**To: design team. Kick-off: two-bay hotel delivery robot**

A rental firm supplies hotels with robots that carry meals and sundries from the desk to the room door. It wants 2,000 a year for three years. Its units change hotels every few months and come back knocked, spilt on and shoved aside by staff.

**Work**
- Two orders a trip, in separate bays. Each takes 10 kg and a box 250 mm wide, 280 deep and 200 high. Opening one bay gives no way into the other.
- 1.2 m/s, stopping within 0.5 m for people and stair edges.
- Eight hours on a charge.
- Ramps up to 7 degrees, 10 mm sills, 30 mm lift gaps.

**Room**
- Turns on the spot in a 700 mm aisle; at most 1,150 mm tall.
- Opening a bay takes no floor space outside the robot's own outline.
- Two people lift it into a van: 60 kg empty at most.

**People**
- A moving door presses a hand with 40 N at most.
- An emergency stop (22 mm type, IEC 60947-5-1) cuts the drives without software. It takes a 250 N slap; the top takes 250 N from someone leaning.
- One person can push a dead robot away with under 40 N.
- Half a litre spilt while unloading on a level floor stays in the bay. Bays wipe clean between hires.
- A technician with hand tools changes the battery or the lower outer panels without dismantling the upper body.

**Given**
- Our 10.1 inch touchscreen, glass 264 x 166 mm, used standing.
- Our dock: two level contacts, 90 and 120 mm above the floor, 29.4 V and 4 A.

**Cost**

Aim for 4,000 euros ex works, with 800,000 euros for all tooling. We are an assembler of small machines: final assembly is two people with hand tools.

# The design

**What the corridor and the ramp ask**

I plan on 50 kg empty, so 70 kg full. On 7 degrees the pull is 70 x 9.81 x sin 7° = 84 N, plus 14 N of rolling drag at 2%: 98 N. On 165 mm wheels that is 98 x 0.0825 / 2 = 4.0 N m each, at 139 rpm for 1.2 m/s.

Turning in 700 mm limits the diagonal, not just the width. With the drive wheels in the middle of a 422 x 490 mm body and 80 mm corners, the farthest point is a corner with its safety edge: 210 + 80 + 8 = 298 mm out. The robot sweeps 596 mm.

**Choosing the layout**

| Choice | Loses | Why |
|---|---|---|
| Bays stacked | Side by side | With 144 mm for walls and door drives, 2 x 250 + 144 = 644 mm wide; it sweeps about 762 mm |
| Sliding sashes | Hinged doors | Even two half leaves over a 250 mm box swing 125 mm out of the outline |
| | Roller shutters | Joints between slats hold crumbs |
| Rockers | Rigid base, four castors | At the foot of a 7 degree ramp the drive wheels hang 10 mm clear |
| | Drive wheels on springs alone | Springs for the full load (98 / 0.5 = 196 N) carry 40% of the empty robot, so it sways on them |
| Hub motors | Gear motors behind the wheels | Only 49 mm remains between wheel carrier and battery strap, and a gearbox resists pushing a dead robot |

The doors face the guest. The other end leads on the way, with lidar, depth cameras and safety edge. At the room the robot turns round.

**Keeping the drive wheels on the floor**

Each side has a cast rocker on a 16 mm pin, with the hub motor 68 mm behind the pivot and a castor ahead. The castor's contact trails to 70 mm from the pivot, so the tyre takes 70 / 138 = 51% of the rocker's load, and grip grows with payload. I estimate 290 N on both tyres when full and level; the ramp then needs a friction of 98 / 290 = 0.34, and nearer 0.4 once the slope moves load off the tyres. At the ramp's foot the rocker turns about 5 degrees; rubber stops allow 7 up and 9 down. A light spring presses with 12 mm x 1.7 N/mm = 20 N, which keeps the pivot from rattling.

The pivot is 150 mm high, so braking moves load to the leading castors and the tyres skid before the tower pitches. The price is a longer stop. At an estimated 0.21 g it takes 1.2² / (2 x 2.06) = 0.35 m.

| Wheel drive | Needed | Given |
|---|---|---|
| Motor, direct | 4.0 N m on the ramp | 5 N m rated, 12 peak |
| Two 6003 bearings | 440 N, three times the standing load; about 1.2 kN on one if the wheel also skids sideways | about 3 kN static each |
| Axle at the carrier | 440 N x 28.5 mm + 310 N of skid x 82.5 mm = 38 N m | about 108 MPa in C45, which yields near 300 or above |

**Two doors in one opening**

The upper door runs 292 mm down outside the lower; the lower runs 254 mm up behind the upper. An inner panel hangs in the upper door, so the rising lower door passes in front of it and the upper bay stays shut. Both doors can't be fully open at once.

Steel tongues on each door run on size 12 rails behind the side skins. For each door a 1 N m worm motor turns two pinions of 15 mm pitch radius, at 94 mm/s. The door board's current limits allow 43 N up and 6 N down. With estimated door weights of 21 and 15 N, the hardest press is 43 - 15 = 28 N. The worm holds a door without power. Two 0.5 N m slip clutches give way at 1 / 0.015 = 67 N, so a trapped hand can free itself with 67 + 21 = 88 N at most.

**A tower above a lidar slit**

The lidar looks out between z 235 and 256. Four 18 mm hexagon posts carry the tower across that slit. Base plates and the tower's floor are steel, where weight helps. Above that the tower's frame is 2 and 3 mm aluminium: steel side frames alone would add about 5 kg, high up.

The stop button stands in a well 29 mm deep. A 250 N slap bends the well's 2 mm floor to about 19 MPa; ABS yields near 40.

**What each piece is made of**

| Pieces | Material, process | What it asks of the shape |
|---|---|---|
| Skins, base shells, collar, cap, doors with inner panel, fascia, liners, base cover | ABS, injection moulded | 2 to 3 mm walls, draft, shut-offs that lean 3 degrees |
| Drip trays; light bars | PP; opal PC, moulded | edge gates, with room for their stubs |
| Bottom plate, deck, floor, castor plate | S235, laser-cut, powder coated | flat, with tapped holes or clinch nuts |
| Side frames, shelf, top and back plates, battery strap | 5052, laser-cut, bent | simple bends |
| Door frames; motor and lidar brackets | DC01, laser-cut, bent | the same; large rolled corners on the door frames |
| Wheel carriers | A356, gravity die-cast, milled | parting in the middle plane, stock on the seats |
| Hub drums and covers | A380, die-cast, turned | all fits from one chucking |
| Axles; door shafts, pinions | C45; 11SMnPb30, turned | ground seats; hobbed teeth |
| Racks; tyres | acetal, sawn and toothed; rubber, vulcanised on | slots for setting; grooves in the rim |

Cost decides two things. One side-skin mould serves both sides: a second, at an assumed 30,000 euros, adds 5 euros to each of 6,000 robots. Sheet parts need no press tools.

**Power, stop and cables**

The dock's 29.4 V sets a lithium pack with seven cells in series: 25.4 V x 20 Ah = 508 Wh, or 8.5 hours at 60 W. Each of the stop button's two contacts carries one relay coil; either cuts wheels and doors, and relays then short the motor phases as a brake. A switch under the deck, reached through a well in the rear shell, opens that short for pushing.

Motors, rails, clutches, castors, battery, computers and sensors are bought. Hub leads leave through the hollow axles. A trunk and a network cable climb beside the lidar and behind the bays. Plugs at the boards are keyed or labelled.

**Building and servicing it**

Rockers and hubs are built on the bench and stood on the bottom plate. Their bearings, bushes and stators need a press, and closing a hub a jig against the magnets: more than our two people's hand tools, so a supplier for these units has yet to be found. Battery, boards, deck and base shells follow, then side frames, shelf, doors, skins and liners, the cap and the rear skin. Each base shell comes off with two screws under the skirt and four in the flanks. The battery drops through a hatch with four screws, so two people must first lift the robot on to a raised support. That support must clamp the base against tipping and catch the pack.

**Check against the brief**

| Target | Verdict |
|---|---|
| 10 kg a bay | To be tested |
| 250 x 280 x 200 box | Met: tray floor 275 x 322, at least 220 mm clear over its rim in the lower bay |
| Bays separate | Missed until each door has a latch: opening one leaves the other shut, but about 67 - 21 = 46 N drags the upper door down |
| 1.2 m/s | To be tested; the motor's rating, 150 W / 5 N m = 30 rad/s, is twice the 14.5 needed. Missed down ramps, which it takes at 0.8 to stop in time, and over mapped sills, which it takes at 0.4; the buyer has yet to say whether that will do |
| Stop in 0.5 m, people, stairs | To be tested on the level: 0.35 m estimated, which leaves 0.15 / 1.2 = 0.125 s for reaction. Down a 7 degree ramp full speed would take 1.2² / (2 x 0.09 x 9.81) = 0.8 m, so the navigation computer slows it to 0.8 m/s before the ramp: 0.8² / (2 x 0.09 x 9.81) = 0.36 m, which leaves 0.14 / 0.8 = 0.18 s, to be tested too. If reaction takes longer, the larger base must put more load on the tyres |
| Eight hours | 8.5 worked out as drawn, with a new pack; faded to 80%, the usual end of its life, it gives 6.8. So the pack must grow to 60 x 8 / 0.8 = 600 Wh, plus what holding the wheel brakes open takes; to be tested |
| 7 degree ramp | Grip and motor heat to be tested: at 80 kg full it asks 80 x 9.81 x (sin 7° + 0.02) x 0.0825 / 2 = 4.6 of the 5 N m rated |
| Sills, gaps | To be tested |
| 700 mm aisle | Met as drawn: 596; to be checked again for the larger base, which must not use up all of the 700 |
| 1,150 mm tall | Met: 1,027 |
| Doors inside outline | Met: both slide up and down within the 420 x 490 mm plan |
| 60 kg | About 54 as drawn, with cables. That is 4 over the plan, so the loads worked out for 70 kg full grow by 4 / 70 = 6%, and 6 kg are left for the larger base, ballast, wheel brakes and the larger pack; to be weighed |
| Door press 40 N | 28 worked out; to be tested |
| Stop without software | Met: either contact's relay cuts wheels and doors. But the button sits 167 mm above the floor, where ISO 13850 advises 0.6 to 1.7 m: it must move up to the cap, where a slap presses down instead of tipping the robot |
| 250 N slap; lean | 19 MPa worked out for the stop button's well as drawn, to be worked out again for its place in the cap; both to be tested |
| Push when dead, 40 N | About 20 estimated; to be tested |
| Half a litre | Missed: the tray holds about 0.8, but a spill on the bay's wall can run down beside it, so the joint behind the mouth needs a seal and, as the floor slopes to the doors, the tray a soft rim that meets the walls. Both have to be worked out so that the tray still lifts out past the mouth's step |
| Wiping clean | To be tested: smooth tubs and lift-out trays, but a joint behind each bay's mouth |
| Knocks, spills outside | To be tested; the base cover's gaps round the posts and the lidar need seals, as the deck below is open over the boards |
| Battery, lower panels | Met for both base shells. Missed for the battery until its raised support is worked out: height, clamps and a catch for the pack. Missed for the base's top cover, which the tower's posts pass through: it must be split in three along the posts, with a cable neck that ends below the collar, to slide out past posts and cables, at the price of two more moulds |
| Touchscreen, dock | Touchscreen met: its recess fits the glass, 1,015 mm up; dock to be tested: heights and voltage agree, but the safety edge stands 6 mm further out than the charging strips; if the dock's contacts don't spring out past that, the strips must be packed out |
| 4,000 euros; tooling | Not costed yet: parts, tools and assembly must be priced before release; the shared skin mould and pressless sheet parts serve them |

Weak spots, of which I accept only the last:
- The narrow footprint limits stability. I estimate that 60 N at the cap toward the cameras tips it, and little more than 75 N sideways. Wheels and castors must move outward in a larger base, for which the aisle leaves 350 - 298 = 52 mm all round at most; how far, and with how much low ballast, has to be worked out and push-tested.
- Sills must be taken at 0.3 to 0.5 m/s; a square 10 mm sill at full speed could topple it. The navigation computer slows to 0.4 m/s for every mapped sill, and a full-speed test must show that the new stance survives a missed one.
- There is no parking brake, so without power it creeps down a ramp. Each wheel needs a spring-applied brake for more than 80 x 9.81 x sin 7° x 0.0825 / 2 = 3.9 N m, since ballast may bring the robot to 80 kg full, with a hand release for pushing; its room and price have to be worked out.
- The bays have no lock. A shut door offers no edge, but can be forced; its end sensor reports that. Each door needs a latch that holds it only when shut, still to be designed.
- On a 7 degree ramp a tray holds only about 0.15 litre.

The model below doesn't have the larger base, wheel brakes, larger pack, door latches, raised stop button, split cover, bay, post and lidar seals or tray rims yet. They hold up its release, and so do the battery support, the full-speed sill test, the costing and the missing supplier for rockers and hubs.

design.py (build123d, millimetres) builds the pieces and their assembly, and ends with product, the parts list, where each made piece names the folder of its shop programs. Its other words: bodies: what moves as one, the first standing still; joins: how the copies of a body hold; joints: a tree, each at 0 in the pose drawn; flexible: thin and springy; stops: copies that meet at the end of a range; couples: gears, screws, belts and cables; rolls: how it runs on the floor; springs: their two ends; order: each copy with the way it comes from, and how far; show: about six seconds of the product at work; along: threaded on before the wire is fixed; carries: the load of its use; yearly: how many are made in a year; spec: the ratings, loads, sizes and flows of such a product; drives: what moves each axis; tools: tool points with their payload; harnesses: wires and cables with their ends, holds and runs, cut to length. Part 1 of 5:

FILE: design.py
"""Hotel delivery robot: two bays behind sash doors, on a base with two castors and two rockers, each with a hub motor and a castor.

Front is the side that faces the guest (-y), with doors, screen and stop button. On the way the other end leads (+y): lidar, depth cameras
and safety edge are there. At a room it turns on the spot to offer its doors; door side first it only creeps, at 0.3 m/s. It gathers speed at 0.6 m/s2.
It slows to 0.8 m/s before a ramp down, and to 0.4 m/s for a mapped sill.
"""
import functools
import math

from build123d import *


# ---------------------------------------------------------------- skin
HALF_W, HALF_D, CORNER = 210, 245, 80  # plan of the tower
WALL, THIN_WALL = 3, 2.5
DRAFT, LOW_DRAFT = 1, 0.6
SHUT_OFF, LEAN_Y = 3, 160  # lean of the edges along which cavity and core shut on each other, and where it starts on the tower
COVE, THIN_COVE, SMALL_COVE = WALL / 2, THIN_WALL / 2, 1  # inside corners of the mouldings
ROOT_COVE = 0.7  # where a wall stands on the back of another, whose face would sink over more
SEAM_GAP, END_GAP = 0.5, 1  # the long skins grow 1 mm more than the frame in 20 K
SEAM_Y = 150  # the side skins end here, front and rear
BASE_HALF_W, BASE_Z = 211, (30, 235)  # base shells, at the seam between them
SHOULDER_R, SHOULDER, SKIRT_R, SKIRT, LAP = 10, 16, 5, 6, 3
COLLAR_Z, LEDGE, COLLAR_RIM, COLLAR_BACK = (256, 290), 41, 9, 212
COLLAR_BOSSES = [(s * x, y) for s in (-1, 1) for x, y in ((110, -226), (190, -165), (110, 226))]
CAP_Z, CAP_R = (974, 1000), 5
RAMP_ANGLE, RAMP_HALF, RAMP_Y, RAMP_STEP, RAMP_R = 5, 138, (-212, 85), 1.5, 14  # the flat that carries the screen
RAMP_FOOT_HALF, RAMP_FOOT_Y, RAMP_FOOT_R = 198, (-230, 225), 68
RAMP_BLEND = ((0, 0), (0.35, 0.16), (0.7, 0.52), (1, 1))  # way in from the foot, and height, as shares
SCREEN_Y, GLASS, GLASS_R, ACTIVE, LCD = -56, (264, 166, 1.5), 6, (217, 136), (230, 150, 7)  # active area of a 10.1 inch 16:10 panel
GLASS_ROOM, TAPE_T, TAPE_WINDOW = 1, 1, (236, 156, 2)  # foam tape takes up the growth of the cap round the glass
SCREEN_SOCKET = (-25, -45, -GLASS[2] - LCD[2] - 2.5)
CAMERA_Y, CAMERA_D, CAMERA_Z, CAMERA_HOLES = -178, 14, 991, 28
LAMP_X, LAMP_Z, LAMP_SLANT, LAMP_END_Y, LAMP_R, LAMP_TAPER = 80, (164, 192), 10, -168, 5, 2
LENS_T, LENS_LEDGE = 1.8, 2.5
LENS_GATE_X, GATE_RELIEF = 105, (8, 0.5)  # room in the shell's rebate for what is left of a lens's gate
LAMP_BOARD, LAMP_BOARD_AT, LAMP_HOLES = (84, 56), (124, -227, 178), [(-20, 22.5), (-20, -22.5), (20, 22.5), (20, -22.5)]
WELL_Z, WELL_D, WELL_DEPTH, WELL_TAPER, WELL_FLOOR = 167, 56, 29, 8, 2  # round well of the stop button, whose head is still 5 proud when latched
KEY_X, KEY_Z = 14, 208  # power and brake release buttons
ROCKER_AT, ROCKER_POCKET, ROCKER_CUT = (167, -224, 50), (26, 13), (13.5, 8.5)
STRIP, STRIP_Z, STRIP_STUDS, STRIP_PAD = (110, 12, 2), (90, 120), 60, 1.5  # charging strips
DEPTH_CAMERA, DEPTH_CAMERA_HOLES, HANG, HANG_Y = (90, 25, 25), 45, 32, 219
HIGH_CAMERA, HIGH_DIP, HIGH_WINDOW = (241, 928), 35, 33  # middle of its face; it sees the floor and stair edges from 0.45 m ahead
EDGE, EDGE_Z, EDGE_WRAP, EDGE_STUB, EDGE_STUB_X = (8, 20), 54, 50, (10, 8), 20  # safety edge; degrees round each corner; its socket
FLANK_SCREW_Y, FLANK_SCREW_Z, COUNTERSINK = 50, (65, 190), 7  # flush screws in the flanks of both base shells
FREE_X, FREE_WELL, FREE_WELL_DEPTH, FREE_HOLE = -110, 40, 18, 18  # well of the free-wheel switch in the rear shell
SPEAKER, SPEAKER_X, GRILLE_PITCH = (64, 28, 20), 88, 7

# ---------------------------------------------------------------- doors and bays
DOOR_GAP, DOOR_STEP, DOOR_RIM = 2, 16, 13
DOOR_INSET = {"upper": 0, "lower": DOOR_STEP}
DOOR_Z = {"upper": (584, 972), "lower": (292, 596)}
TRAVEL = {"upper": 292, "lower": 254}  # the open upper door leaves a 35 mm lip before its bay
OPENS = {"upper": -1, "lower": 1}  # the upper door runs down, the lower one up
GUARD_INSET, GUARD_T, GUARD_W, GUARD_Z = DOOR_STEP + DOOR_RIM + DOOR_GAP, 2, 326, (588, 955)  # the upper door's inner panel
GUARD_SCREWS, GUARD_NOTCH, GUARD_LIFT = [(x, z) for x in (-100, 100) for z in (903, 938)], (12, 34), 10  # lifted so far, it passes over the lower door
FASCIA_INSET, FASCIA_Z, FASCIA_HALF = GUARD_INSET + GUARD_T + DOOR_GAP, (291, 967), 203.5
BAY_W, BAY_R, BAY_Z = 320, 20, {"upper": (645, 960), "lower": (296, 541)}
BAY_FRONT, TUNNEL_END, LINER_Y, LINER_PLAY = FASCIA_INSET - HALF_D, -140, (-146, 137), 0.3
LINER_BOSSES, RUNNER_X, SPRUE_D = [(x, z) for x in (-110, 110) for z in (-70, 70)], (-90, 90), 5
TRAY, TRAY_FLARE, TRAY_R, TRAY_WALL, TRAY_Y, TRAY_RUNNERS = (306, 330, 14), 14, 22, 2, -42, (-120, -40, 40, 120)  # drip tray
RUNNER_H = THIN_WALL + LINER_PLAY  # the step from a bay's mouth down to its liner
BOW_INSET, BOW_T, BOW_H, BOW_BAND, BOW_SCREW_X = 9, 1.5, 236, 40, (-110, 0, 110)  # steel frame inside each door
BOW_FLANK, TONGUE_WINDOW = {"upper": 11, "lower": 9}, (-106, 66, 170)  # a tongue's inset; y, width and height of the upper one's window
SHAFT_Z, SHAFT_D, SHAFT_X, SHAFT_FLAT = 585, 8, (53, 195), 1
RAIL_Y = {"upper": -52, "lower": -129}
RAIL_W, RAIL_H, RAIL_PITCH, RAIL_FLOOR = 12, 8, 25, 3.5  # size 12 miniature profile rail
CARRIAGE, CARRIAGE_HOLES = (45, 27, 13), 20
MODULE, PINION_TEETH, PINION_FACE, PINION_HUB, BACKLASH = 1, 30, 8, (16, 9), 0.2
RACK_OFFSET, RACK_W, RACK_H, RACK_HOLES, RACK_HOLE_IN = 28, 10, 14, (-100, 0, 100), 7.5
RACK_TEETH = {"upper": 99, "lower": 87}  # the short ones run between the studs of the skins' stiles
RACK_SET, CARRIAGE_FIT = 1.8, 3.2  # slots let each rack be set to its pinion at both ends of the stroke; close holes for the carriage
CLUTCH, CLUTCH_HUB, CLUTCH_X, CLUTCH_SCREW, CLUTCH_NM = (26, 48), (19, 14), 19, 6.5, 0.5  # slip clutch on each half shaft
SHAFT_BRACKET_W, SHAFT_FOOT_HOLES, SHAFT_FLOAT = 34, [(-9, 14), (9, 14)], 1  # a half shaft's inner bearing, and the clutch's room before its flange
BAR_L, BAR_SCREWS = 540, (-200, -75, 75, 200)  # bar under the upper door's rail
BUMPER, SENSOR, SENSOR_HOLES, SENSOR_LAP = (12, 10), (28, 12, 10), (8, 17), 3
LIFT_MOTOR_HOLES, LIFT_FOOT_HOLES = [(x, y) for x in (-35, 13) for y in (-15, 15)], [(-31, 18), (9, 18)]
PINION_R = MODULE * PINION_TEETH / 2
BOW_X = {d: HALF_W - DOOR_INSET[d] - BOW_FLANK[d] - BOW_T for d in TRAVEL}  # inner face of a frame's tongues
SEAT_X = {d: BOW_X[d] - CARRIAGE[2] for d in TRAVEL}
BAR_W = SEAT_X["upper"] - SEAT_X["lower"]
BOW_Z = {d: SHAFT_Z - OPENS[d] * TRAVEL[d] / 2 for d in TRAVEL}
PITCH_Y = {d: RAIL_Y[d] + RACK_OFFSET for d in TRAVEL}
SHAFT_Y = {d: PITCH_Y[d] + PINION_R for d in TRAVEL}
RAIL_L = {d: TRAVEL[d] + CARRIAGE[0] for d in TRAVEL}
RAIL_HOLES = {d: [RAIL_PITCH * k for k in range(-n, n + 1)] for d, n in (("upper", 6), ("lower", 5))}
BUMPER_AT = {d: (RAIL_L[d] + BUMPER[0]) / 2 for d in TRAVEL}
SENSOR_WAY = {"upper": -1, "lower": 1}  # its lead leaves toward the rail, or away from it
SENSOR_AT = {d: (TRAVEL[d] + BOW_H) / 2 - SENSOR_LAP for d in TRAVEL}  # the sensing spot, from the rail's middle

# ---------------------------------------------------------------- tower frame
SHEET, PLATE = 2, 3
FLOOR_Z, FLOOR_INSET, SHELF_Z, TOP_Z, BACK_Y = 281, 6, 630, 971, 147  # upper faces; front face of the back plate
FRAME_X = SEAT_X["lower"] - SHEET  # inner face of a side frame
FRAME_Y, FRAME_TOP, FRAME_FOOT, FRAME_EAR = (-141, 200), 964, 24, 194
FOOT_X, FOOT_Y = 153, (-100, 30, 170)
FASCIA_SCREW_X, FASCIA_SCREW_Z, EAR_H = 186, (309, 935), 24
REAR_SCREW_X, REAR_SCREW_Z = 183, (330, 632, 934)
SKIN_Z = (COLLAR_Z[1] + CAP_Z[0]) / 2
SKIN_HOOKS, SKIN_LOCKS = [(25, s * z) for s in (-1, 1) for z in (95, 295)], [(140, s * 312) for s in (-1, 1)]  # studs in keyholes, and two screws behind the liners
HOOK, HOOK_HEAD, HOOK_SLIDE = 5.5, (8.5, 2.4), 10  # DIN 923 M4: shoulder and head; how far a cover slides forward to catch
SKIN_LIP, SKIN_STANDOFF, CAP_STANDOFF, SKIN_RIBS_Y = 6, 25, 15, (-16, 70)  # no cross rib lies over a door's tongue
STILE, STILE_Y, STILE_Z, STILE_HOOK_Z = (20, 6), -108, (298, 946), (310, 860, 934)  # steel bar behind a side skin's front edge; its studs stand clear of the tongue's way
STILE_STANDOFF, STILE_TAPE = 30, (18, 644, 0.5)
CAP_HOOKS, CAP_LOCKS = ([(s * 150, y) for s in (-1, 1)] for y in (-120, 170))  # close to the top plate's screwed flanges
SKIN_BOSSES, CAP_BOSSES = SKIN_HOOKS + SKIN_LOCKS, CAP_HOOKS + CAP_LOCKS
FLANGE, FLANGE_SCREW, FLANGE_FRONT = 22, 14, -115  # side flanges of shelf, top plate and back plate
SHELF_HALF, SHELF_SCREW_Y = 140, (-100, 45, 120)
SHAFT_DROP = SHELF_Z - PLATE - SHAFT_Z  # the door drives hang so far under the shelf
TOP_SCREW_Y, TOP_FLANGE_Y, TOP_REAR = (-126, -85, 60, 175), (-138, 190), 222
BACK_Z, BACK_SCREW_Z = (325, 900), (350, 612, 875)
FRAME_WINDOWS = [(90, z, 80, 170) for z in (465, 790)]  # y, z, width, height
BACK_WINDOWS = [(0, 440, 130, 170), (0, 820, 130, 100)]
BACK_HOLE_Z, FRAME_HOLE = 590, (181, 560)
TIE_SLOT, TIE_BRIDGE = (3, 7), 5  # two slots leave a bridge for a cable tie
RISER_X, RISER_Z, SENSOR_TIE, CROSS_TIE, HEAD_HOLE = 88, (400, 495, 590, 710, 830), (130, 625), (0, 340), (0, 172)
SHELF_TIES, FRAME_TIES, FRAME_EXIT_TIE = [(-62, y) for y in (-120, -25, 70)], [(5, 415), (5, 755)], (105, 585)
DOOR_BOARD, DOOR_BOARD_Z = (120, 80), 690
HEAD_COMPUTER, HEAD_COMPUTER_Y, HEAD_COMPUTER_HOLES = (120, 80, 18), 30, (132, 60)
AERIAL, AERIAL_Z, AERIAL_OUT, SMA_D = (8, 34), 11, 13, 6.35  # upright stubs on 1/4-36 jacks
GROMMET, BACK_GROMMET, SMALL_GROMMET = (42, 35, 28, 2.2), (31, 25, 19, 2), (21, 16, 12, 2)  # flange, hole, bore, flange thickness
HANGER_W, HANGER_SCREWS = 60, [(-18, 202), (18, 202)]

# ---------------------------------------------------------------- base frame
BOTTOM_Z, BOTTOM_INSET, DECK_Z, DECK_INSET, COVER_Z = 43, 7, 217, 10, 228  # upper faces
EDGE_BREAK = 0.4  # on the bottom plate's lower edges, which a hand meets under the skirt
CASTOR_AT, CASTOR_ROOM = (128, 160), 122  # the fixed pair in front: as far out as the main switch and the shell let them swivel
CASTOR_PLATE_Z, CASTOR_PLATE = (100, 104), [(156, 226), (156, 195), (196, 140), (196, 102)]  # one half of its outline
COMPUTER_PLATE = [(156, 226), (156, 200), (76, 200), (76, 104)]  # one half of its outline
PILLAR_AF, PILLARS, PILLAR_STUD, STUD_RELIEF = 16, [(50, 200), (184, 112)], 16, (4.4, 2.5)  # hexagon bar; relief to DIN 76
POST_AF, POSTS = 18, [(x, y) for x in (-130, 130) for y in (-120, 80)]  # close to the front pillars and the pivot posts
COVER_SCREWS = [(x, y) for x in (-165, 165) for y in (-165, 165)]
COVER_SLOT = (5.2, 3.6)  # slots toward the cover's middle take up its shrinkage; ISO 273 coarse across
TRUNK_HOLE, NECK_D, NECK_TOP = (118, 160), 52, 274  # beside the lidar, out of its view ahead
LIDAR_Y, LIDAR, LIDAR_HEAD, LIDAR_HOLES = 160, (77, 77, 18), (70, 21), 60
LIDAR_BRACKET_SCREWS = [(x, y) for y in (113, 207) for x in (-28, 28)]
STAY_X, STAY_W, STAY_Y, STAY_Z = 69, 22, 232, (70, 198)  # stays that carry the base shells
STAY_FOOT_Y, STAY_TOP_Y = 216, 180  # their screw into the bottom plate, and the stud on the deck that their fork slides under
FLANK_W, FLANK_LOW, FLANK_FLANGE_X, FLANK_BOLTS = 120, 48, 162, [(180, -40), (180, 40)]  # plates outside the wheels, for the shells' flanks
FLANK_X = round(BASE_HALF_W - WALL - FLANK_W / 2 * math.tan(math.radians(LOW_DRAFT)), 1)
BATTERY, PAD_T, STRAP_W, STRAP_FOOT, STRAP_SCREWS = (120, 200, 100), 8, 164, 26, [(x, y) for x in (-79, 79) for y in (-55, 55)]
BATTERY_Z, BATTERY_ROOM, HATCH, HATCH_HOLES = BOTTOM_Z - PLATE, 0.8, (132, 244), (80, 224)  # the pack stands on a hatch, and comes out downward
PACK_SOCKET_X, PACK_SOCKET_Y = 44, -90
PAD, PAD_R = (100, 105, 1.5 * PAD_T), 5
BOARD_T, BOARD_R, BOARD_LIFT, BOARD_EDGE = 1.6, 3, 8, 5
MAIN_BOARD, MAIN_BOARD_Y = (226, 84), -148
WHEEL_BOARD, WHEEL_BOARD_X = (54, 150), 28
COMPUTER, COMPUTER_Y, COMPUTER_HOLES = (110, 80, 44), 148, (124, 60)
LANE_TIES, DOCK_TIE = {"front": (99, -45), "rear": (72, 90)}, (-15, 150)  # cable ties on the bottom plate
STRAP_TIE, PLATE_TIE, FREE_TIE = (60, 130), (88, 214), (-76, 108)  # and on strap, computer plate and deck
CLIFF, CLIFF_AT, CLIFF_HOLES = (20, 14, 12), (134, 215), 28  # a drop sensor ahead of each castor, for creeping speed

# ---------------------------------------------------------------- running gear
WHEEL_R, TRACK, TYRE_W, TYRE_EDGE = 82.5, 340, 44, 5
CARRIER_X, CARRIER_W, CARRIER_WEB, CARRIER_RIM = 126.5, 30, 6, 7  # a rocker, with a hub motor at one end and a leading castor at the other
CARRIER_Y, CARRIER_Z, CARRIER_NOSE, CARRIER_STOCK, CAST_DRAFT = (-25, 180), (76, 168), 124, 1.5, 2
PIVOT_Y, PIVOT_Z, LEAD_CASTOR_Y = 68, 150, 158  # so high a pivot that braking loads the leading castors and doesn't pitch the tower
ROCK = (-9, 7)  # degrees, castor down and up: the crest and the foot of an 8 degree ramp, or a 20 mm step
PIVOT_BUSH, PIVOT_BOSS, PIVOT_PLAY, PIVOT_FLOAT = (16, 18, 12, 24), (30, 32), 0.04, 0.2  # bore, outside, length, flange; the boss across and along
PIVOT_POST, PIVOT_POST_SCREWS, PIVOT_SOCKET, PIVOT_HEAD = (20, 30), 15, 14, (22, 3)
PEG, PEG_DROP, BUFFER_D, BUFFER_BORE, BUFFER_H = (12, 45), 44, 28, 11.5, 24  # a dowel under the pivot, and the rubber tube that is stretched over it
LEAD_CASTOR_ROOM = (61, 160)  # radius and length of the opening in which a leading castor swivels and rocks
BUSH_SHAFT = (8, 10, 5.5, 15)  # bore, outside, length, flange
CLAMP, CLAMP_SCREWS, CLAMP_ACCESS = (CARRIER_W, 48, 8), 30, 14  # holes in the bottom plate reach the screws that free a hub motor
SPRING_D, SPRING_WIRE, SPRING_COILS, SPRING_FREE = 24, 2, 9, 80
SPRING_Z, SPRING_SPIGOT = 146, (18, 10)
SPRING_L = DECK_Z - PLATE - SPRING_Z
PIVOT_FACE_X = CARRIER_X - PIVOT_BOSS[1] / 2 - 1  # the post's outer face, behind a bush's flange
PIVOT_POST_X = PIVOT_FACE_X - PIVOT_POST[0] / 2
HUB_BEARING = (17, 35, 10, 22.8, 28)  # 6003: bore, outside, width, inner ring outside, outer ring inside
RIM_R, RIM_WALL, DRUM_FACE, DRUM_FLOOR, DRUM_BORE, MAGNET_SEAT = 74, 3.5, -18, 18.5, 110, 11
RIM_KEY_R, RIM_KEY_Z, RIM_KEY_W = 72.8, 6, 4  # two grooves that key the tyre to the rim
BEARING_Z, BEARING_BOSS_R, SEAL = (-19, 7), 21, (17, 28, 6)
HUB_COVER_R, HUB_COVER_T, HUB_COVER_NOSE, HUB_SPIGOT, HUB_SCREW_R, HUB_SCREWS = 67, 3.5, -26, 3, 61, 6
AXLE_Z, AXLE_SEAT_D, AXLE_BORE, AXLE_FLATS, AXLE_WINDOW = (-64, 16.5), 22, 10, 14, (-7, 6, 8)
AXLE_COLLAR_D, STATOR_HUB_Z = 26, (-5, 6)  # the stator is pressed home against the collar
ENCODER, ENCODER_Z, ENCODER_PLAY, ENCODER_LEDGE, ENCODER_RIM, ENCODER_GAP = (82, 66, 2), 18, 0.06, 5, (3, 1.5), 0.7  # the ring, and its turned recess in the drum
LEAD_SEAL = (4.4, 8)  # bore and length of the rubber seal that grips the lead in the axle
LEAD_WAY = (8, 6)  # channel along the stator's bore, in which the leads lie while it is pressed on
WAVE = (17.2, 24, 0.25, 0.9)  # wave washer: bore, outside, sheet, working height
STATOR_R, STATOR_Z, STATOR_SLOTS, ROTOR_POLES = 48.5, (-9, 9), 27, 30
HALL_PITCH = 3 * 360 / STATOR_SLOTS  # every third slot, so the three signals lie 120 electrical degrees apart
HALL, HALL_R, HALL_BOARD = (1.5, 4, 3), 47, (96, 54)  # a sensor's flat TO-92 body, the circle it stands on, and its board

CLEAR = {3: 3.4, 4: 4.5, 5: 5.5, 6: 6.6, 8: 9, 10: 10.5}  # clearance holes, ISO 273
CLINCH_HOLE = {3: 4.2, 4: 5.4, 6: 8.7}
BOSS = {2.9: (6.4, 2.3), 3.5: (7.4, 2.8), "insert": (9.6, 5)}  # moulded bosses: outside at the tip, hole


# ================================================================ helpers
X, Y, Z = Vector(1, 0, 0), Vector(0, 1, 0), Vector(0, 0, 1)
UP = (Align.CENTER, Align.CENTER, Align.MIN)
DOWN = (Align.CENTER, Align.CENTER, Align.MAX)
SIDES = (-1, 1)


def tan(degrees):
    return math.tan(math.radians(degrees))


def facing(origin, normal=Z, x_dir=None):
    """A plane through origin; its x is the product's x, or y where that is the normal."""
    return Plane(origin, x_dir if x_dir is not None else Y if abs(Vector(normal).X) > 0.9 else X, normal)


def grid(across, along):
    return [(sx * across / 2, sy * along / 2) for sx in SIDES for sy in SIDES]


def board_holes(size):
    return grid(size[0] - 2 * BOARD_EDGE, size[1] - 2 * BOARD_EDGE)


def rods(plane, spots, d, length, both=False):
    """Cylinders that stand on a plane: holes, once they are subtracted."""
    with BuildPart() as part:
        with BuildSketch(plane):
            with Locations(*spots):
                Circle(d / 2)
        extrude(amount=length, both=both)
    return part.part


def cone(plane, d, length, taper, edge=0):
    """A cone of diameter d on the plane, which widens by taper along its normal; its rim on the plane may be rounded."""
    with BuildPart() as part:
        with Locations(plane):
            Cone(d / 2, d / 2 + length * tan(taper), length, align=UP)
        if edge:
            fillet(part.faces().sort_by_distance(plane.origin)[0].edges(), edge)
    return part.part


def pilot(plane, d, depth):
    """A cored hole for a tapping screw, with draft: d is its size at half its depth."""
    return cone(plane, d + depth * tan(LOW_DRAFT), depth, -LOW_DRAFT)


def frustum(plane, width, height, radius, length, taper):
    """A rounded rectangle on the plane, which widens by taper along its normal."""
    more = length * tan(taper)
    with BuildPart() as part:
        with BuildSketch(plane if taper < 0 else plane.offset(length)):
            RectangleRounded(width + 2 * max(more, 0), height + 2 * max(more, 0), radius + max(more, 0))
        extrude(amount=length if taper < 0 else -length, taper=abs(taper))
    return part.part


def turned(profile):
    """A body of revolution about z, from (radius, z) corners."""
    with BuildPart() as part:
        with BuildSketch(Plane.XZ):
            Polygon(*profile, align=None)
        revolve(axis=Axis.Z)
    return part.part


def folded(plane, line, t, start, end, radius=None):
    """Sheet of thickness t, bent along a line of corners (its middle) on the plane, from start to end along the normal."""
    radius, line = radius or t, [Vector(p) for p in line]
    ways = [(b - a).normalized() for a, b in zip(line, line[1:])]
    lefts = [Z.cross(w) * (t / 2) for w in ways]
    mitres = [lefts[0], *((a + b) / (1 + a.normalized().dot(b.normalized())) for a, b in zip(lefts, lefts[1:])), lefts[-1]]
    with BuildPart() as part:
        with BuildSketch(plane.offset(start)) as section:
            Polygon(*[p - m for p, m in zip(line, mitres)], *[p + m for p, m in zip(line[::-1], mitres[::-1])], align=None)
            for k in range(1, len(line) - 1):
                inward = mitres[k] * math.copysign(1, ways[k - 1].cross(ways[k]).Z)
                fillet(section.vertices().sort_by_distance(line[k] + inward)[0], radius)
                fillet(section.vertices().sort_by_distance(line[k] - inward)[0], radius + t)
        extrude(amount=end - start, dir=plane.z_dir)
    return part.part


def plan(inset):
    """The robot's outline from above."""
    with BuildSketch() as outline:
        RectangleRounded(2 * (HALF_W - inset), 2 * (HALF_D - inset), CORNER - inset)
    return outline.sketch


def nose(inset, y_end, z0, z1, base=False, lean=False):
    """The front of the plan, back to y_end, as an upright prism. Its flanks have draft along y, or the lean of a shut-off."""
    half, widest, draft = (BASE_HALF_W, 0, LOW_DRAFT) if base else (HALF_W, -SEAM_Y, DRAFT)
    if lean:
        widest, draft = 0 if base else -LEAN_Y, SHUT_OFF
    front = inset - HALF_D
    x_front, x_end = (half - inset - (widest - y) * tan(draft) for y in (front, y_end))
    with BuildPart() as part:
        with BuildSketch(Plane.XY.offset(z0)) as outline:
            Polygon((-x_front, front), (x_front, front), (x_end, y_end), (-x_end, y_end), align=None)
            fillet(outline.vertices().group_by(Axis.Y)[0], CORNER - inset)
        extrude(amount=z1 - z0)
    return part.part


def wedge(z0, z1, seam, draft):
    """What lies between two heights at y = seam, narrowing to the front by the draft."""
    ends = [(y, (seam - y) * tan(draft)) for y in (-HALF_D - 5, seam + 20)]
    with BuildPart() as part:
        with BuildSketch(Plane.YZ):
            Polygon(*[(y, z0 + rise) for y, rise in ends], *[(y, z1 - rise) for y, rise in ends[::-1]], align=None)
        extrude(amount=HALF_D, both=True)
    return part.part


def hull(inset, heights, wall=0, past=0, base=False):
    """The outer body of a door, skin or base shell (wall 0), or the room in it; top and bottom have draft along y."""
    seam = 0 if base else -SEAM_Y
    z0, z1 = heights[0] + wall, heights[1] - wall
    with BuildPart() as part:
        add(nose(inset + wall, seam + past, z0 - 5, z1 + 5, base))
        add(wedge(z0, z1, seam, LOW_DRAFT), mode=Mode.INTERSECT)
        for end, radius in ((0, SKIRT_R if base else 1.5), (-1, SHOULDER_R if base else 1.5)):
            fillet(part.faces().sort_by(Axis.Z)[end].edges().sort_by(Axis.Y)[:-1], max(radius - wall, COVE))
    return part.part


# ================================================================ base shells and lamps
def lamp_window(side, grow=0, taper=LAMP_TAPER):
    """The opening of a light bar: slanted at its inner end, and narrowing round the corner."""
    outer, front = HALF_W + 20, -HALF_D - 1
    with BuildPart() as window:
        for y in (front, LAMP_END_Y + grow):
            g = grow - (y - front) * tan(taper)
            corners = [(LAMP_X - 1.4 * g, LAMP_Z[0] - g), (outer, LAMP_Z[0] - g), (outer, LAMP_Z[1] + g), (LAMP_X + LAMP_SLANT - 0.7 * g, LAMP_Z[1] + g)]
            with BuildSketch(Plane.XZ.offset(-y)) as outline:
                Polygon(*[(side * x, z) for x, z in corners][::side], align=None)
                fillet(outline.vertices(), LAMP_R + grow)
        loft(ruled=True)
    return window.part


def stop_well(wall=0):
    """The well of the stop button, or with a wall the cup round it."""
    floor = WELL_DEPTH + (WELL_FLOOR if wall else 0)
    return cone(facing((0, floor - HALF_D, WELL_Z), -Y), WELL_D + 2 * wall - 2 * floor * tan(WELL_TAPER), floor + (-1 if wall else 1), WELL_TAPER, THIN_COVE + wall)


def rocker_pocket(wall=0):
    return frustum(facing(Vector(ROCKER_AT) + Y * wall, -Y), ROCKER_POCKET[0] + 2 * wall, ROCKER_POCKET[1] + 2 * wall, 3 + wall, 26, DRAFT)


@functools.cache
def base_half(past):
    """What both base shells share: the wall with its shoulder and skirt, and the bosses for two stays."""
    with BuildPart() as shell:
        add(hull(0, BASE_Z, past=past, base=True))
        add(hull(0, BASE_Z, WALL, 10, base=True), mode=Mode.SUBTRACT)
        add(nose(SHOULDER, 10, WELL_Z, BASE_Z[1] + 5, base=True, lean=True), mode=Mode.SUBTRACT)
        add(nose(SKIRT, 10, 0, WELL_Z, base=True, lean=True), mode=Mode.SUBTRACT)
        for tip in [facing((s * STAY_X, -STAY_Y, z), -Y) for s in SIDES for z in STAY_Z]:
            add(cone(tip, BOSS[3.5][0], HALF_D - STAY_Y - 2, DRAFT))
            add(pilot(tip, BOSS[3.5][1], HALF_D - STAY_Y - THIN_WALL), mode=Mode.SUBTRACT)
    return shell.part


def flank_holes():
    return [facing((s * (BASE_HALF_W - FLANK_SCREW_Y * tan(LOW_DRAFT)), -FLANK_SCREW_Y, z), X * s) for s in SIDES for z in FLANK_SCREW_Z]


def drilled_shell(moulding):
    with BuildPart() as shell:
        add(moulding)
        with Locations(*flank_holes()):
            CounterSinkHole(CLEAR[3] / 2, COUNTERSINK / 2, 2 * WALL, 90)
    return shell.part


def front_moulding():
    lamp_bosses = [facing((s * LAMP_BOARD_AT[0] + u, LAMP_BOARD_AT[1], LAMP_BOARD_AT[2] + v), -Y) for s in SIDES for u, v in LAMP_HOLES]
    with BuildPart() as lap:
        with Locations((0, LAP - SEAM_GAP, WELL_Z)):
            Box(3 * HALF_W, 2 * LAP, 2 * WELL_Z)
        add(hull(0, BASE_Z, WALL / 2 + 0.1, 10, base=True), mode=Mode.SUBTRACT)
    with BuildPart() as rebates:
        add([lamp_window(side) for side in SIDES])
        for side in SIDES:
            add(frustum(facing((side * LENS_GATE_X, -HALF_D - 1, LAMP_Z[0] + 1), Y), GATE_RELIEF[0], 2 * (GATE_RELIEF[1] + 1), 1, LENS_T + 2, -LAMP_TAPER))
        add(nose(LENS_T + 0.05, 0, *BASE_Z, base=True), mode=Mode.SUBTRACT)
    with BuildPart() as inside:
        add(rocker_pocket(WELL_FLOOR))
        add([cone(tip, BOSS[2.9][0], 18, LOW_DRAFT) for tip in lamp_bosses])
        add(nose(WALL - 1, 0, *BASE_Z, base=True), mode=Mode.INTERSECT)
    with BuildPart() as shell:
        add(base_half(LAP - SEAM_GAP))
        add(lap.part, mode=Mode.SUBTRACT)  # leaves the tongue that laps under the rear shell
        add(inside.part)
        add(stop_well(THIN_WALL))
        fillet(shell.edges(Select.NEW), THIN_COVE)
        add([stop_well(), rocker_pocket(), rebates.part], mode=Mode.SUBTRACT)
        add([lamp_window(side, -LENS_LEDGE, SHUT_OFF) for side in SIDES], mode=Mode.SUBTRACT)
        add(rods(Plane.XZ.offset(HALF_D - WELL_DEPTH), [(0, WELL_Z)], 22.3, 4, both=True), mode=Mode.SUBTRACT)  # IEC 60947-5-1, 22 mm
        keys = [(s * KEY_X, KEY_Z) for s in SIDES]
        add(rods(Plane.XZ.offset(HALF_D), keys, BUTTON_BARREL + 0.2, -WALL), mode=Mode.SUBTRACT)
        add(rods(Plane.XZ.offset(HALF_D), keys, BUTTON_HEAD + 0.6, BUTTON_PANEL - WALL), mode=Mode.SUBTRACT)
        with Locations(ROCKER_AT):
            Box(ROCKER_CUT[0], 2 * WELL_FLOOR + 1, ROCKER_CUT[1], mode=Mode.SUBTRACT)
        add([pilot(tip, BOSS[2.9][1], 14) for tip in lamp_bosses], mode=Mode.SUBTRACT)
    return shell.part


def make_base_front_shell():
    return drilled_shell(front_moulding())


def camera_window(z, height=DEPTH_CAMERA[1] + 1.5):
    """The opening for a depth camera in a rear shell"""
    return frustum(facing((0, WALL + 1 - HALF_D, z), -Y), DEPTH_CAMERA[0] + 1.5, height, 8.5, WALL + 2, DRAFT)


def free_well(wall=0):
    """The well of the free-wheel switch, or with a wall the cup round it."""
    floor = FREE_WELL_DEPTH + wall
    return cone(facing((-FREE_X, floor - HALF_D, DECK_Z - PLATE - HANG), -Y), FREE_WELL + 2 * wall - 2 * floor * tan(WELL_TAPER), floor + (-1 if wall else 1), WELL_TAPER, THIN_COVE + wall)


def rear_moulding():
    """Built facing -y like the front shell, and turned round in the assembly"""
    with BuildPart() as rebate:
        add(hull(0, BASE_Z, WALL / 2 - 0.1, 10, base=True))
        split(bisect_by=Plane.XZ.offset(LAP), keep=Keep.BOTTOM)
    with BuildPart() as shell:
        add(base_half(0))
        add(free_well(THIN_WALL))
        fillet(shell.edges(Select.NEW), THIN_COVE)
        add([rebate.part, camera_window(DECK_Z - PLATE - HANG), free_well()], mode=Mode.SUBTRACT)
        add(rods(Plane.XZ.offset(HALF_D - FREE_WELL_DEPTH), [(-FREE_X, DECK_Z - PLATE - HANG)], FREE_HOLE, -THIN_WALL), mode=Mode.SUBTRACT)
        with BuildSketch(Plane.XZ.offset(HALF_D)):  # a rim round each charging strip
            with Locations(*[(0, z) for z in STRIP_Z]):
                SlotOverall(STRIP[0] + 5, STRIP[1] + 5)
                SlotOverall(STRIP[0] + 0.8, STRIP[1] + 0.8, mode=Mode.SUBTRACT)
        extrude(amount=STRIP_PAD)
        add(rods(Plane.XZ.offset(HALF_D), [(s * STRIP_STUDS / 2, z) for s in SIDES for z in STRIP_Z], CLEAR[4], -WALL), mode=Mode.SUBTRACT)
        add(rods(Plane.XZ.offset(HALF_D), [(-EDGE_STUB_X, EDGE_Z)], EDGE_STUB[0] + 1, -WALL), mode=Mode.SUBTRACT)
    return shell.part


def make_base_rear_shell():
    return drilled_shell(rear_moulding())


def make_right_light_bar():
    """Opal lens, bonded on a ledge so that it lies flush with the shell."""
    with BuildPart() as lens:
        add(lamp_window(1, -0.25))
        add(nose(0, 0, *BASE_Z, base=True), mode=Mode.INTERSECT)
        add(nose(LENS_T, 0, *BASE_Z, base=True), mode=Mode.SUBTRACT)
    return lens.part


def make_left_light_bar():
    with BuildPart() as lens:
        add(make_right_light_bar())
        mirror(about=Plane.YZ, mode=Mode.REPLACE)
    return lens.part


def cover_body(wall=0):
    """The base's top cover with its cable neck, or with a wall the room under it."""
    inset, low = DECK_INSET + wall, DECK_Z - (1 if wall else 0)
    with BuildPart() as part:
        add(frustum(Plane.XY.offset(low), 2 * (HALF_W - inset), 2 * (HALF_D - inset), CORNER - inset, COVER_Z - wall - low, -DRAFT))
        fillet(part.edges().group_by(Axis.Z)[-1], 4 - wall)
        add(cone(facing((*TRUNK_HOLE, DECK_Z + 1)), NECK_D - 2 * wall, NECK_TOP - DECK_Z - 1, -2 * DRAFT))
        fillet(part.edges(Select.NEW), THIN_COVE + wall)
        add([cone(facing((*spot, DECK_Z + THIN_WALL - wall)), 11 + 2 * wall, 15, 3 * DRAFT, THIN_COVE + wall) for spot in COVER_SCREWS], mode=Mode.SUBTRACT)  # screw wells
        fillet(part.edges(Select.NEW), THIN_COVE + THIN_WALL - wall)
    return part.part


def stay_gaps():
    """Gaps in the cover's skirt, where the stays reach on to the deck."""
    return [frustum(facing((x, y, DECK_Z)), STAY_W + 3, 12, 1, PLATE + 1, -SHUT_OFF) for x, y in grid(2 * STAY_X, 2 * STAY_Y)]


def make_base_cover():
    with BuildPart() as cover:
        add(cover_body())
        add([cover_body(THIN_WALL), *stay_gaps()], mode=Mode.SUBTRACT)
        with BuildSketch(Plane.XY.offset(COVER_Z)):
            with Locations((0, LIDAR_Y)):
                RectangleRounded(LIDAR[0] + 2, LIDAR[1] + 2, 13)
            add(holes((POST_AF + 4, POSTS)))
        extrude(amount=-WALL, mode=Mode.SUBTRACT)
        with BuildSketch(Plane.XY.offset(DECK_Z)):
            with Locations(*[Location((x, y), math.degrees(math.atan2(y, x))) for x, y in COVER_SCREWS]):
                SlotOverall(*COVER_SLOT)
        extrude(amount=WALL, mode=Mode.SUBTRACT)
    return cover.part


# ================================================================ tower skin
def collar_body(wall=0):
    low = COLLAR_Z[0] - (1 if wall else 0)
    with BuildPart() as part:
        add(frustum(Plane.XY.offset(low), 2 * (HALF_W - wall) + 1, 2 * (HALF_D - wall) + 1, CORNER - wall, COLLAR_Z[1] - wall - low, -DRAFT))
        fillet(part.edges().group_by(Axis.Z)[-1], COVE if wall else 2)
    return part.part


def make_collar():
    """The ring above the lidar slit. Its ledge is the sill of both doors."""
    with BuildPart() as collar:
        add(collar_body())
        add(collar_body(WALL), mode=Mode.SUBTRACT)
        with BuildSketch(Plane.XY.offset(COLLAR_Z[1])) as opening:
            with Locations((0, (COLLAR_BACK + LINER_Y[0]) / 2)):
                Rectangle(2 * (HALF_W - COLLAR_RIM), COLLAR_BACK - LINER_Y[0])
            fillet(opening.vertices().group_by(Axis.Y)[0], 3)
            fillet(opening.vertices().group_by(Axis.Y)[-1], 30)
        extrude(amount=-WALL, mode=Mode.SUBTRACT)
        add(nose(LEDGE, TUNNEL_END, FLOOR_Z, COLLAR_Z[1] + 1), mode=Mode.SUBTRACT)
        for spot in COLLAR_BOSSES:
            add(cone(facing((*spot, FLOOR_Z)), BOSS[2.9][0], COLLAR_Z[1] - FLOOR_Z - 2, DRAFT))
        add(rods(Plane.XY.offset(FLOOR_Z), COLLAR_BOSSES, BOSS[2.9][1], COLLAR_Z[1] - FLOOR_Z - 1.8), mode=Mode.SUBTRACT)
    return collar.part


def bow_screws(door):
    return [(x, BOW_Z[door] + s * (BOW_H - BOW_BAND) / 2) for x in BOW_SCREW_X for s in SIDES]


def door_leaf(door):
    """A U that wraps the front corners, with a rim at top and bottom and bosses for its steel frame."""
    inset, (z0, z1) = DOOR_INSET[door], DOOR_Z[door]
    tips, bosses = Plane.XZ.offset(HALF_D - inset - BOW_INSET), bow_screws(door) + (GUARD_SCREWS if door == "upper" else [])
    with BuildPart() as leaf:
        add(hull(inset, (z0, z1), past=-DOOR_GAP - (1 if inset else 0)))  # the lower leaf clears the fascia's screws
        add(hull(inset, (z0, z1), WALL, 5), mode=Mode.SUBTRACT)
        add(nose(inset + DOOR_RIM, 5 - SEAM_Y, z0 - 5, z1 + 5, lean=True), mode=Mode.SUBTRACT)
        for x, z in bosses:
            add(cone(facing((x, tips.origin.Y, z), -Y), BOSS[2.9][0], BOW_INSET - 2, DRAFT))
        add(rods(tips, bosses, BOSS[2.9][1], BOW_INSET - 1.9), mode=Mode.SUBTRACT)
    return leaf.part


def make_upper_door():
    return door_leaf("upper")


def make_lower_door():
    return door_leaf("lower")


def guard_wells(wall=0):
    return [cone(facing((x, BOW_INSET + GUARD_T - wall - HALF_D, z), Y), 8 + 2 * wall, GUARD_INSET - BOW_INSET + 1, 2 * DRAFT, SMALL_COVE + wall / 2) for x, z in GUARD_SCREWS]


def make_door_inner_panel():
    """It hangs in the upper door and shuts that bay just outside its mouth, so the lower door rises in a pocket between panel and leaf, clear of the cargo.

    Its foot always stays behind the lower door's rim; the notches pass that door's screw heads
    """
    (low, top), edge = GUARD_Z, WALL + 1
    with BuildPart() as lid:  # closes the pocket
        add(frustum(facing((0, edge - HALF_D, top - GUARD_T), Y), GUARD_W - 4, 1.6, 0.5, CORNER, LOW_DRAFT))
        add(nose(edge, -SEAM_Y, *GUARD_Z), mode=Mode.INTERSECT)
    with BuildPart() as panel:
        with BuildSketch(Plane.XZ.offset(SEAM_Y)):
            add(windows([(0, (low + top) / 2, GUARD_W, top - low)], 1))
            add(windows([(x, low, GUARD_NOTCH[0], 2 * GUARD_NOTCH[1]) for x in BOW_SCREW_X], 5), mode=Mode.SUBTRACT)
        extrude(amount=HALF_D - SEAM_Y)
        add(nose(GUARD_INSET, -SEAM_Y, *DOOR_Z["upper"]), mode=Mode.INTERSECT)
        add(lid.part)
        fillet(panel.edges(Select.NEW), ROOT_COVE)
        add(guard_wells(GUARD_T))
        fillet(panel.edges(Select.NEW), SMALL_COVE)
        add([nose(GUARD_INSET + GUARD_T, 0, *DOOR_Z["upper"]), *guard_wells()], mode=Mode.SUBTRACT)
        add(rods(Plane.XZ.offset(HALF_D - BOW_INSET), GUARD_SCREWS, CLEAR[3], -GUARD_T), mode=Mode.SUBTRACT)
    return panel.part


def bay(door, grow, y0, y1):
    """The room of a bay from y0 to y1, larger by grow all round; it narrows to the rear by the draft."""
    (z0, z1), g = BAY_Z[door], grow - (y0 - BAY_FRONT) * tan(DRAFT)
    return frustum(facing((0, y0, (z0 + z1) / 2), Y), BAY_W + 2 * g, z1 - z0 + 2 * g, BAY_R + g, y1 - y0, -DRAFT)


def fascia_body(wall=0):
    """All that lies behind the fascia's face and flanges, or with a wall the room behind the fascia."""
    low, high = FASCIA_Z[0] - 10, FASCIA_Z[1] + 10
    with BuildPart() as part:
        with Locations((0, wall - SEAM_Y, (low + high) / 2)):
            Box(2 * HALF_W, 20, high - low, align=(Align.CENTER, Align.MIN, Align.CENTER))
        add(nose(FASCIA_INSET + wall, TUNNEL_END, low, high, lean=True))
        fillet(part.edges(Select.NEW).filter_by(Axis.Z), COVE + wall)
    return part.part


def make_fascia():
    """The face behind the doors: two bay mouths, and side flanges with the slots for the doors' tongues."""
    with BuildPart() as tunnels:
        add([bay(door, THIN_WALL, BAY_FRONT, TUNNEL_END) for door in TRAVEL])
        add(nose(FASCIA_INSET + 1, 0, *FASCIA_Z), mode=Mode.INTERSECT)
    with BuildPart() as fascia:
        with BuildSketch(Plane.XZ.offset(SEAM_Y - 2 * WALL)):
            with Locations((0, sum(FASCIA_Z) / 2)):
                Rectangle(2 * FASCIA_HALF, FASCIA_Z[1] - FASCIA_Z[0] + 2)
            for door, shift, width, lift in (("upper", 6, 16, GUARD_LIFT), ("lower", BOW_T / 2, 5, 0)):
                with Locations(*[(s * (BOW_X[door] + shift), SHAFT_Z + lift / 2) for s in SIDES]):
                    RectangleRounded(width, TRAVEL[door] + BOW_H + 2 * DOOR_GAP + lift, 2, mode=Mode.SUBTRACT)
            with Locations(*[(s * FASCIA_SCREW_X, z) for s in SIDES for z in FASCIA_SCREW_Z]):
                Circle(CLEAR[4] / 2, mode=Mode.SUBTRACT)
        extrude(amount=HALF_D - SEAM_Y)
        add(wedge(*FASCIA_Z, WALL - SEAM_Y, LOW_DRAFT), mode=Mode.INTERSECT)
        add(fascia_body(), mode=Mode.INTERSECT)
        add(fascia_body(WALL), mode=Mode.SUBTRACT)
        add(tunnels.part)
        fillet(fascia.edges(Select.NEW), ROOT_COVE)
        add([bay(door, 0, BAY_FRONT - 1, TUNNEL_END + 1) for door in TRAVEL], mode=Mode.SUBTRACT)
    return fascia.part


def liner_body(door, wall=0):
    with BuildPart() as part:
        add(bay(door, 2 * THIN_WALL + LINER_PLAY - wall, LINER_Y[0] - (1 if wall else 0), LINER_Y[1] - wall))
        fillet(part.faces().sort_by(Axis.Y)[-1].edges(), 12 - wall)
    return part.part


def liner_screws(door):
    return [(x, sum(BAY_Z[door]) / 2 + z) for x, z in LINER_BOSSES]


def liner(door, seat_z):
    """A bay's tub. It slips over the fascia's mouth, stands on two runners and is screwed to the back plate"""
    with BuildPart() as tub:
        add(liner_body(door))
        for x in RUNNER_X:
            with BuildSketch(Plane.XY.offset(seat_z)):
                Polygon((x - 2, LINER_Y[0]), (x + 2, LINER_Y[0]), (x + 0.7, 0), (x - 0.7, 0), align=None)
            extrude(amount=BAY_Z[door][0] + 10 - seat_z)
            fillet(tub.edges(Select.NEW), THIN_COVE)
        for x, z in liner_screws(door):
            add(cone(facing((x, BACK_Y, z), -Y), BOSS[3.5][0], BACK_Y - LINER_Y[1] + 1, DRAFT))
        add(cone(facing((0, BACK_Y, sum(BAY_Z[door]) / 2), -Y), SPRUE_D, BACK_Y - LINER_Y[1] + 1, DRAFT))  # stub of the sprue
        add(liner_body(door, THIN_WALL), mode=Mode.SUBTRACT)
        add(rods(Plane.XZ.offset(-BACK_Y), liner_screws(door), BOSS[3.5][1], BACK_Y - LINER_Y[1]), mode=Mode.SUBTRACT)
    return tub.part


def make_upper_liner():
    return liner("upper", SHELF_Z)


def make_lower_liner():
    return liner("lower", FLOOR_Z)


def tray_body(wall=0):
    """A drip tray, or with a wall the room in it. Its sides flare with the bay's corners; its ends stand steep, as sills."""
    width, length, height = TRAY
    with BuildPart() as part:
        for z in (wall, height + (1 if wall else 0)):
            across, along = TRAY_FLARE * (1 - z / height) + wall * math.hypot(1, TRAY_FLARE / height), (height - z) * tan(3 * DRAFT) + wall
            with BuildSketch(Plane.XY.offset(z)):
                RectangleRounded(width - 2 * across, length - 2 * along, TRAY_R - wall)
        loft(ruled=True)
        fillet(part.edges().group_by(Axis.Z)[0], TRAY_WALL + 1 - wall)
    return part.part


def make_drip_tray():
    """Its runners catch behind the bay's mouth; it lifts out for washing"""
    start, end = TUNNEL_END + 0.5 - TRAY_Y, TRAY[1] / 2 - TRAY_R
    with BuildPart() as tray:
        add(tray_body())
        add(tray_body(TRAY_WALL), mode=Mode.SUBTRACT)
        with BuildSketch():
            with Locations(*[(x, (start + end) / 2) for x in TRAY_RUNNERS]):
                Rectangle(1.4, end - start)
        extrude(amount=-RUNNER_H, taper=DRAFT)
    return tray.part


def side_skin_body(wall=0):
    low = -SKIN_LIP - (1 if wall else 0)
    with BuildPart() as part:
        with BuildSketch(Plane.XY.offset(low)):
            Rectangle(2 * (SEAM_Y - wall), CAP_Z[0] - COLLAR_Z[1] - 2 * (END_GAP + wall))
        extrude(amount=-low - wall, taper=DRAFT)
        if not wall:
            fillet(part.edges().group_by(Axis.Z)[-1], 1.5)
    return part.part


def make_side_skin():
    """One shallow ribbed tray serves both sides. Its show face lies on z = 0."""
    tips = Plane.XY.offset(SEAT_X["lower"] + SKIN_STANDOFF - HALF_W)
    with BuildPart() as skin:
        add(side_skin_body())
        add(side_skin_body(WALL), mode=Mode.SUBTRACT)
        with BuildSketch(Plane.XY.offset(-WALL)):  # ribs
            with Locations((SKIN_RIBS_Y[0], 0)):
                with GridLocations(0, 80, 1, 8):
                    Rectangle(SEAM_Y - WALL / 2 - SKIN_RIBS_Y[0], 1.6, align=(Align.MIN, Align.CENTER))
            with Locations(*[(y, 0) for y in (*SKIN_RIBS_Y, *(STILE_Y + s * (STILE[0] / 2 + 1.1) for s in SIDES))]):  # the last two locate the stile
                Rectangle(1.6, CAP_Z[0] - COLLAR_Z[1] - WALL - 2 * END_GAP)
        extrude(amount=-2.5)
        for spot in SKIN_BOSSES:
            add(cone(facing((*spot, tips.origin.Z)), BOSS["insert"][0], -tips.origin.Z - 2, DRAFT))
        add(rods(tips, SKIN_BOSSES, BOSS["insert"][1], -tips.origin.Z - WALL), mode=Mode.SUBTRACT)
    return skin.part


STILE_HOLES = [(0, z - sum(STILE_Z) / 2) for z in STILE_HOOK_Z]

def make_skin_stile():
    """It carries a side skin's front edge across the way of the upper door's tongue"""
    with BuildPart() as stile:
        with BuildSketch():
            Rectangle(STILE[0], STILE_Z[1] - STILE_Z[0])
            add(holes((4, STILE_HOLES)), mode=Mode.SUBTRACT)  # tapped
        extrude(amount=STILE[1])
    return stile.part


def make_stile_tape():
    """Double-sided foam tape, which holds the skin along the whole stile and lets it grow"""
    with BuildPart() as tape:
        with BuildSketch():
            RectangleRounded(*STILE_TAPE[:2], 2)
            add(holes((CLEAR[6], STILE_HOLES)), mode=Mode.SUBTRACT)
        extrude(amount=STILE_TAPE[2])
    return tape.part


REAR_Z = (COLLAR_Z[1] + END_GAP, CAP_Z[0] - END_GAP)
REAR_SCREWS = [(s * REAR_SCREW_X, z) for s in SIDES for z in REAR_SCREW_Z]


def rear_wells(wall=0):
    return [cone(facing((x, wall - THIN_WALL - FRAME_Y[1], z), -Y), 10 + 2 * wall, 45, DRAFT, SMALL_COVE + wall / 2) for x, z in REAR_SCREWS]


def make_rear_skin():
    """The service cover, built facing -y and turned round in the assembly"""
    with BuildPart() as wells:
        add(rear_wells(THIN_WALL))
        add(nose(1, -SEAM_Y, *REAR_Z), mode=Mode.INTERSECT)
    with BuildPart() as skin:
        add(hull(0, REAR_Z, past=-SEAM_GAP))
        add(hull(0, REAR_Z, WALL, 5), mode=Mode.SUBTRACT)
        add(nose(SKIN_LIP, 5 - SEAM_Y, FLOOR_Z, CAP_Z[1], lean=True), mode=Mode.SUBTRACT)
        add(wells.part)
        fillet(skin.edges(Select.NEW), ROOT_COVE)
        add([*rear_wells(), camera_window(HIGH_CAMERA[1], HIGH_WINDOW)], mode=Mode.SUBTRACT)
        add(rods(Plane.XZ.offset(FRAME_Y[1]), REAR_SCREWS, CLEAR[4], WALL), mode=Mode.SUBTRACT)
        with BuildSketch(Plane.XZ.offset(HALF_D)):  # speaker grille, and a vent to match
            with Locations(*[(s * SPEAKER_X, TOP_Z - PLATE - HANG) for s in SIDES]):
                with GridLocations(GRILLE_PITCH, 0, 8, 1):
                    SlotOverall(24, 3, rotation=90)
        extrude(amount=-WALL, mode=Mode.SUBTRACT)
    return skin.part


def on_ramp(y):
    """The plane of the screen's ramp, with its origin at y."""
    return facing((0, y, CAP_Z[1] + RAMP_STEP + (y - RAMP_Y[0]) * tan(RAMP_ANGLE)), Z.rotate(Axis.X, RAMP_ANGLE))


@functools.cache
def cap_body(wall=0):
    """A level rim, and a ramp that rises out of it in a hollow blend; with a wall, the room inside."""
    low = CAP_Z[0] - (1 if wall else 0)
    with BuildPart() as part:
        add(frustum(Plane.XY.offset(low), 2 * (HALF_W - wall) + 1, 2 * (HALF_D - wall) + 1, CORNER - wall, CAP_Z[1] - wall - low, -DRAFT))
        fillet(part.edges().group_by(Axis.Z)[-1], CAP_R - wall)
        for way, share in RAMP_BLEND:
            half, y0, y1, radius = (a + (b - a) * way for a, b in zip((RAMP_FOOT_HALF, *RAMP_FOOT_Y, RAMP_FOOT_R), (RAMP_HALF, *RAMP_Y, RAMP_R)))
            foot = CAP_Z[1] - 0.1
            z0, z1 = (foot - wall + share * (on_ramp(y).origin.Z - foot) for y in RAMP_Y)
            with BuildSketch(facing((0, (y0 + y1) / 2, (z0 + z1) / 2), (0, z0 - z1, y1 - y0))):
                RectangleRounded(2 * half - 0.6 * wall, math.hypot(y1 - y0, z1 - z0), radius)
        loft()
    return part.part


def glass_recess(wall=0):
    """The recess of the cover glass, or with a wall the ledge round it."""
    grow, depth = GLASS_ROOM + wall, GLASS[2] + TAPE_T + wall
    return frustum(on_ramp(SCREEN_Y).offset(-depth), GLASS[0] + 2 * grow, GLASS[1] + 2 * grow, GLASS_R + grow, depth + (-1 if wall else 0.5), 8)


def make_top_cap():
    tip = TOP_Z + CAP_STANDOFF
    lugs = [(s * CAMERA_HOLES / 2, CAMERA_Y) for s in SIDES]
    with BuildPart() as bosses:
        add([cone(facing((*spot, tip)), BOSS["insert"][0], 40, LOW_DRAFT) for spot in CAP_BOSSES])
        add([cone(facing((*spot, CAMERA_Z)), BOSS[2.9][0], 20, DRAFT) for spot in lugs])
        add(rods(Plane.XY.offset(tip), CAP_BOSSES, BOSS["insert"][1], 40), mode=Mode.SUBTRACT)
        add(rods(Plane.XY.offset(CAMERA_Z), lugs, BOSS[2.9][1], 20), mode=Mode.SUBTRACT)
    with BuildPart() as room:
        add(cap_body(WALL))
        add(glass_recess(THIN_WALL), mode=Mode.SUBTRACT)
        add(bosses.part, mode=Mode.SUBTRACT)
    with BuildPart() as cap:
        add(cap_body())
        add(room.part, mode=Mode.SUBTRACT)
        add(glass_recess(), mode=Mode.SUBTRACT)
        with BuildSketch(Plane.XY.offset(CAMERA_Z)):
            with Locations((0, SCREEN_Y)):
                RectangleRounded(LCD[0] + 3, LCD[1] + 3, 2)
            with Locations((0, CAMERA_Y)):
                Circle(CAMERA_D / 2 + 0.3)
        extrude(amount=50, mode=Mode.SUBTRACT)
    return cap.part


def make_screen_tape():
    """Double-sided foam tape under the cover glass"""
    with BuildPart() as tape:
        with BuildSketch():
            RectangleRounded(*GLASS[:2], GLASS_R)
            RectangleRounded(*TAPE_WINDOW, mode=Mode.SUBTRACT)
        extrude(amount=TAPE_T)
    return tape.part


def make_screen_glass():
    """Cover glass with its black border, and the case of the LCD; the glass's face is z = 0."""
    with BuildPart() as glass:
        with BuildSketch():
            RectangleRounded(*GLASS[:2], GLASS_R)
        extrude(amount=-GLASS[2])
        with Locations((0, 0, -GLASS[2])):
            Box(*LCD, align=DOWN)
        with Locations(SCREEN_SOCKET):
            Box(21, 6, 5, align=(Align.CENTER, Align.MAX, Align.CENTER))
        Box(*ACTIVE, 1, align=DOWN, mode=Mode.SUBTRACT)
    return glass.part


def make_screen_panel():
    with BuildPart() as panel:
        Box(*ACTIVE, 1, align=DOWN)
    return panel.part


# ================================================================ base frame
FRONT_PILLARS, REAR_PILLARS = [(s * x, -y) for s in SIDES for x, y in PILLARS], [(s * PILLARS[0][0], PILLARS[0][1]) for s in SIDES]
PILLAR_SPOTS, SPRING_SPOTS = FRONT_PILLARS + REAR_PILLARS, [(s * CARRIER_X, 0) for s in SIDES]
PIVOT_POST_SPOTS = [(x, PIVOT_Y + y) for x, y in grid(2 * PIVOT_POST_X, PIVOT_POST_SCREWS)]
FLANK_SPOTS, FREE_SCREWS = [(s * x, y) for s in SIDES for x, y in FLANK_BOLTS], [(FREE_X + x, y) for x, y in HANGER_SCREWS]
CLIFF_SPOTS = [(s * CLIFF_AT[0], -CLIFF_AT[1]) for s in SIDES]
CLIFF_SCREWS = [(x + s * CLIFF_HOLES / 2, y) for x, y in CLIFF_SPOTS for s in SIDES]
STAY_FEET, STAY_TOPS, HATCH_SCREWS = grid(2 * STAY_X, 2 * STAY_FOOT_Y), grid(2 * STAY_X, 2 * STAY_TOP_Y), grid(*HATCH_HOLES)
STAY_NOTCHES = [(x, y, STAY_W + 3, 30) for x, y in grid(2 * STAY_X, 2 * STAY_Y + 14)]
MAIN_BOARD_HOLES = board_holes(MAIN_BOARD) + [(0, 0)]
MAIN_BOARD_SPOTS = [(x, MAIN_BOARD_Y + y) for x, y in MAIN_BOARD_HOLES]
WHEEL_BOARD_SPOTS = [(s * WHEEL_BOARD_X + x, y) for s in SIDES for x, y in board_holes(WHEEL_BOARD)]
LIDAR_SCREWS = [(x, LIDAR_Y + y) for x, y in grid(LIDAR_HOLES, LIDAR_HOLES)]
LIDAR_SOCKET = (-28, LIDAR_Y)


def holes(*sets):
    """A sketch of round holes, from (diameter, places) pairs."""
    with BuildSketch() as sketch:
        for d, spots in sets:
            with Locations(*spots):
                Circle(d / 2)
    return sketch.sketch


def windows(rows, radius=12):
    with BuildSketch() as sketch:
        for u, v, width, height in rows:
            with Locations((u, v)):
                RectangleRounded(width, height, radius)
    return sketch.sketch


def tie_slots(spots, turn=0):
    """Bridges for cables that run along the sketch's y, or turned from it."""
    with BuildSketch() as sketch:
        with Locations(*[Location(spot, turn) for spot in spots]):
            with GridLocations(TIE_BRIDGE + TIE_SLOT[0], 0, 2, 1):
                RectangleRounded(*TIE_SLOT, 1)
    return sketch.sketch


def keyholes(spots, turn=0):
    """Keyholes whose eyes lie along the sketch's x, or turned from it. The slots leave the plastic room to grow."""
    with BuildSketch() as sketch:
        with Locations(*[Location(spot, turn) for spot in spots]):
            with Locations((HOOK_SLIDE / 2, 0)):
                SlotCenterToCenter(HOOK_SLIDE, HOOK + 0.8)
            with Locations((HOOK_SLIDE, 0)):
                Circle(HOOK_HEAD[0] / 2 + 0.75)
    return sketch.sketch
